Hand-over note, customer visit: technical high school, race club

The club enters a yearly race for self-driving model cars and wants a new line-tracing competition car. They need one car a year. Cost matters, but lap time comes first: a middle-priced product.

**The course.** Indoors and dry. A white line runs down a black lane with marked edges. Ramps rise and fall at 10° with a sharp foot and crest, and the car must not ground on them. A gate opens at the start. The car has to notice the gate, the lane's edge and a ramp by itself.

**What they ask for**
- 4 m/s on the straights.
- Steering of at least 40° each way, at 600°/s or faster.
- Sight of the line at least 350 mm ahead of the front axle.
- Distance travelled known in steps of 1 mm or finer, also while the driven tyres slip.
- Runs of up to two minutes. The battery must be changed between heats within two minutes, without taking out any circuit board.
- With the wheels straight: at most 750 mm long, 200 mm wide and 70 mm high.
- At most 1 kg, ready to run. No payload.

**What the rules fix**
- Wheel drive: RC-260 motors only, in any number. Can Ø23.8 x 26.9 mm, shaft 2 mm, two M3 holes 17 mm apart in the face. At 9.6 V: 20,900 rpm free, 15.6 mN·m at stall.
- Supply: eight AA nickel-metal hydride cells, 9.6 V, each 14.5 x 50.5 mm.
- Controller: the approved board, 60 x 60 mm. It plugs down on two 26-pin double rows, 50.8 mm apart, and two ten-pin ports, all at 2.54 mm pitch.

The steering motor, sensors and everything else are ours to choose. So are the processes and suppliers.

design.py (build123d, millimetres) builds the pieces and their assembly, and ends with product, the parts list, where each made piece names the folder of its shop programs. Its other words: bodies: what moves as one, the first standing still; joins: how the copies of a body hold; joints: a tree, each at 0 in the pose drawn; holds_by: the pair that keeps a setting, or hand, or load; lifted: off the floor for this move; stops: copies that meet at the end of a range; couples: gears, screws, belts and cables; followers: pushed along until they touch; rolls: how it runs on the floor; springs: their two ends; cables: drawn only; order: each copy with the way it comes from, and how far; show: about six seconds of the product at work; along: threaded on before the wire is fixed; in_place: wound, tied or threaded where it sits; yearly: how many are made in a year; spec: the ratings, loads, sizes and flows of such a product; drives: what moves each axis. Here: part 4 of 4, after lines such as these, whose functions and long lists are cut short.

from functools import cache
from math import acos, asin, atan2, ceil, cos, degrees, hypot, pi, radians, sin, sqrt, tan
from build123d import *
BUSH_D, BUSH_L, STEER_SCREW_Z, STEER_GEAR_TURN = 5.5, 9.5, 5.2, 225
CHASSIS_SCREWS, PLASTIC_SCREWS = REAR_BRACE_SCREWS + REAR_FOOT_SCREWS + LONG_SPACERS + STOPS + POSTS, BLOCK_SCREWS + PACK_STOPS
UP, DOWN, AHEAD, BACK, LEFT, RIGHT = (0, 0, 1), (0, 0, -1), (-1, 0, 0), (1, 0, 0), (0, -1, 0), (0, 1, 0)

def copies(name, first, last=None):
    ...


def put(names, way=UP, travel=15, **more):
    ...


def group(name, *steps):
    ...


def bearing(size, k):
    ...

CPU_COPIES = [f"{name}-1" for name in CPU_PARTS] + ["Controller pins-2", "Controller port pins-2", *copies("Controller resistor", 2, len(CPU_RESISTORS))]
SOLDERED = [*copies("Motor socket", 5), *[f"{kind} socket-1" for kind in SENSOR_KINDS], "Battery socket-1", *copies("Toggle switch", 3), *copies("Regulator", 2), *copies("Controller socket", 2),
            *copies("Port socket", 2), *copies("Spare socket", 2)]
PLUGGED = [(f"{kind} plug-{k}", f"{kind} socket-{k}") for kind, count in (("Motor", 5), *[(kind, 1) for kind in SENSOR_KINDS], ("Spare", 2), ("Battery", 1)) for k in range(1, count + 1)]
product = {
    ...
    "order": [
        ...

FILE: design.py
        group("gate", "Gate board-1", put("@striker"), put("Striker nut-1", DOWN)),
        group("measuring wheel", "Measuring wheel-1", {"put": ["Measuring tread-1"], "in_place": "opened"}),
        group("left arm", "Trailing arm-1", put(["Encoder-1", "Encoder cap-1", "Encoder shaft-1"], LEFT), put("Encoder nut-1", RIGHT), put("@measuring wheel", RIGHT),
              put("Stop pin-1", RIGHT), put("Arm screw-1", LEFT), put("Arm spacer-1", RIGHT)),
        group("right arm", "Trailing arm-2", put(bearing("Small", 10), LEFT)),
        group("trailing unit", "Trailing base-1", put("@left arm", LEFT, 20), put("@right arm", RIGHT), put("Arm screw-2", RIGHT), put("Trailing pin-1", LEFT, 20),
              put("Trailing spring-1", RIGHT), put("Trailing clip-1")),
        group("tail", "Tail strip-1", put("Tip board-2")),
        group("driver", "Driver board-1", put(SOLDERED), *[put([f"Code switch-{k}", f"Code rotor-{k}"]) for k in (1, 2, 3)]),
        {"put": ["Chassis-1"]}, put(bearing("Large", 1)), put(bearing("Small", 9)), put("Insulator-1"),
        put(["@drive 3"], UP, 30), put(["@drive 4"], UP, 30), put(copies("Long spacer", 3) + copies("Steering stop", 2) + copies("Neck pillar", 4)),
        put(copies("Chassis screw", len(CHASSIS_SCREWS)), DOWN), put(copies("Stop buffer", 2)), put("Rear brace-1"), put(copies("Brace screw", 5, 8)),
        put([*copies("Board block", 2), "Battery stop-2"]), put([*copies("Block screw", 4), "Block screw-6"], DOWN), put(copies("Short spacer", 2)),
        put("@carrier", UP, 30), put("Pinion shaft-1", UP, 20), put("@neck", UP, 35), put(copies("Neck post", 4)),
        put(["Potentiometer-1", "Potentiometer rotor-1"]), put(copies("Potentiometer screw", 2)),
        put("Front brace-1"), put(copies("Brace screw", 4)), put("Pivot washer-1"), put("Pivot nut-1"),
        put("@top", UP, 40), put(copies("Post washer", 4)), put(copies("Post nut", 4)), put("Dome nut-1"), put("@steering gear"),
        put("Gear screw-1", (cos(radians(STEER_GEAR_TURN)), sin(radians(STEER_GEAR_TURN)), 0)),
        put("@boom", UP, 25), put(copies("Boom screw", 2)), put(copies("Boom nut", 2), DOWN), put("@gate"), put(copies("Gate board screw", 2)),
        put("@trailing unit", BACK, 30), put("@tail"), put(copies("Base washer", 2)), put(["Base screw-1", "Tail screw-1"]), put(copies("Base nut", 2), DOWN),
        put("Battery pack-1", UP, 25), {"put": copies("Battery strap", 2), "in_place": "tied"}, put("Battery stop-1", LEFT), put("Block screw-5", DOWN),
        put("@driver", UP, 20), put(copies("Board screw", 5)), put(CPU_COPIES), put([plug for plug, _ in PLUGGED]), {"put": ["Cable tie-1"], "in_place": "tied"},
    ],
    "show": [{"move": {"roll": 120}, "seconds": 1}, {"move": {"roll": 220, "steering": 35}, "seconds": 1.2}, {"move": {"roll": 380, "steering": -35}, "seconds": 1.8},
             {"move": {"roll": 460, "steering": 0}, "seconds": 1}, {"move": {"roll": 520, "boom hinge": 10, "trailing hinge": 12}, "seconds": 0.8},
             {"move": {"roll": 580, "boom hinge": 0, "trailing hinge": 0}, "seconds": 0.8}],
    "spec": {"size": [668, 178, 55.5], "grams": 800, "volts": 9.6},
}
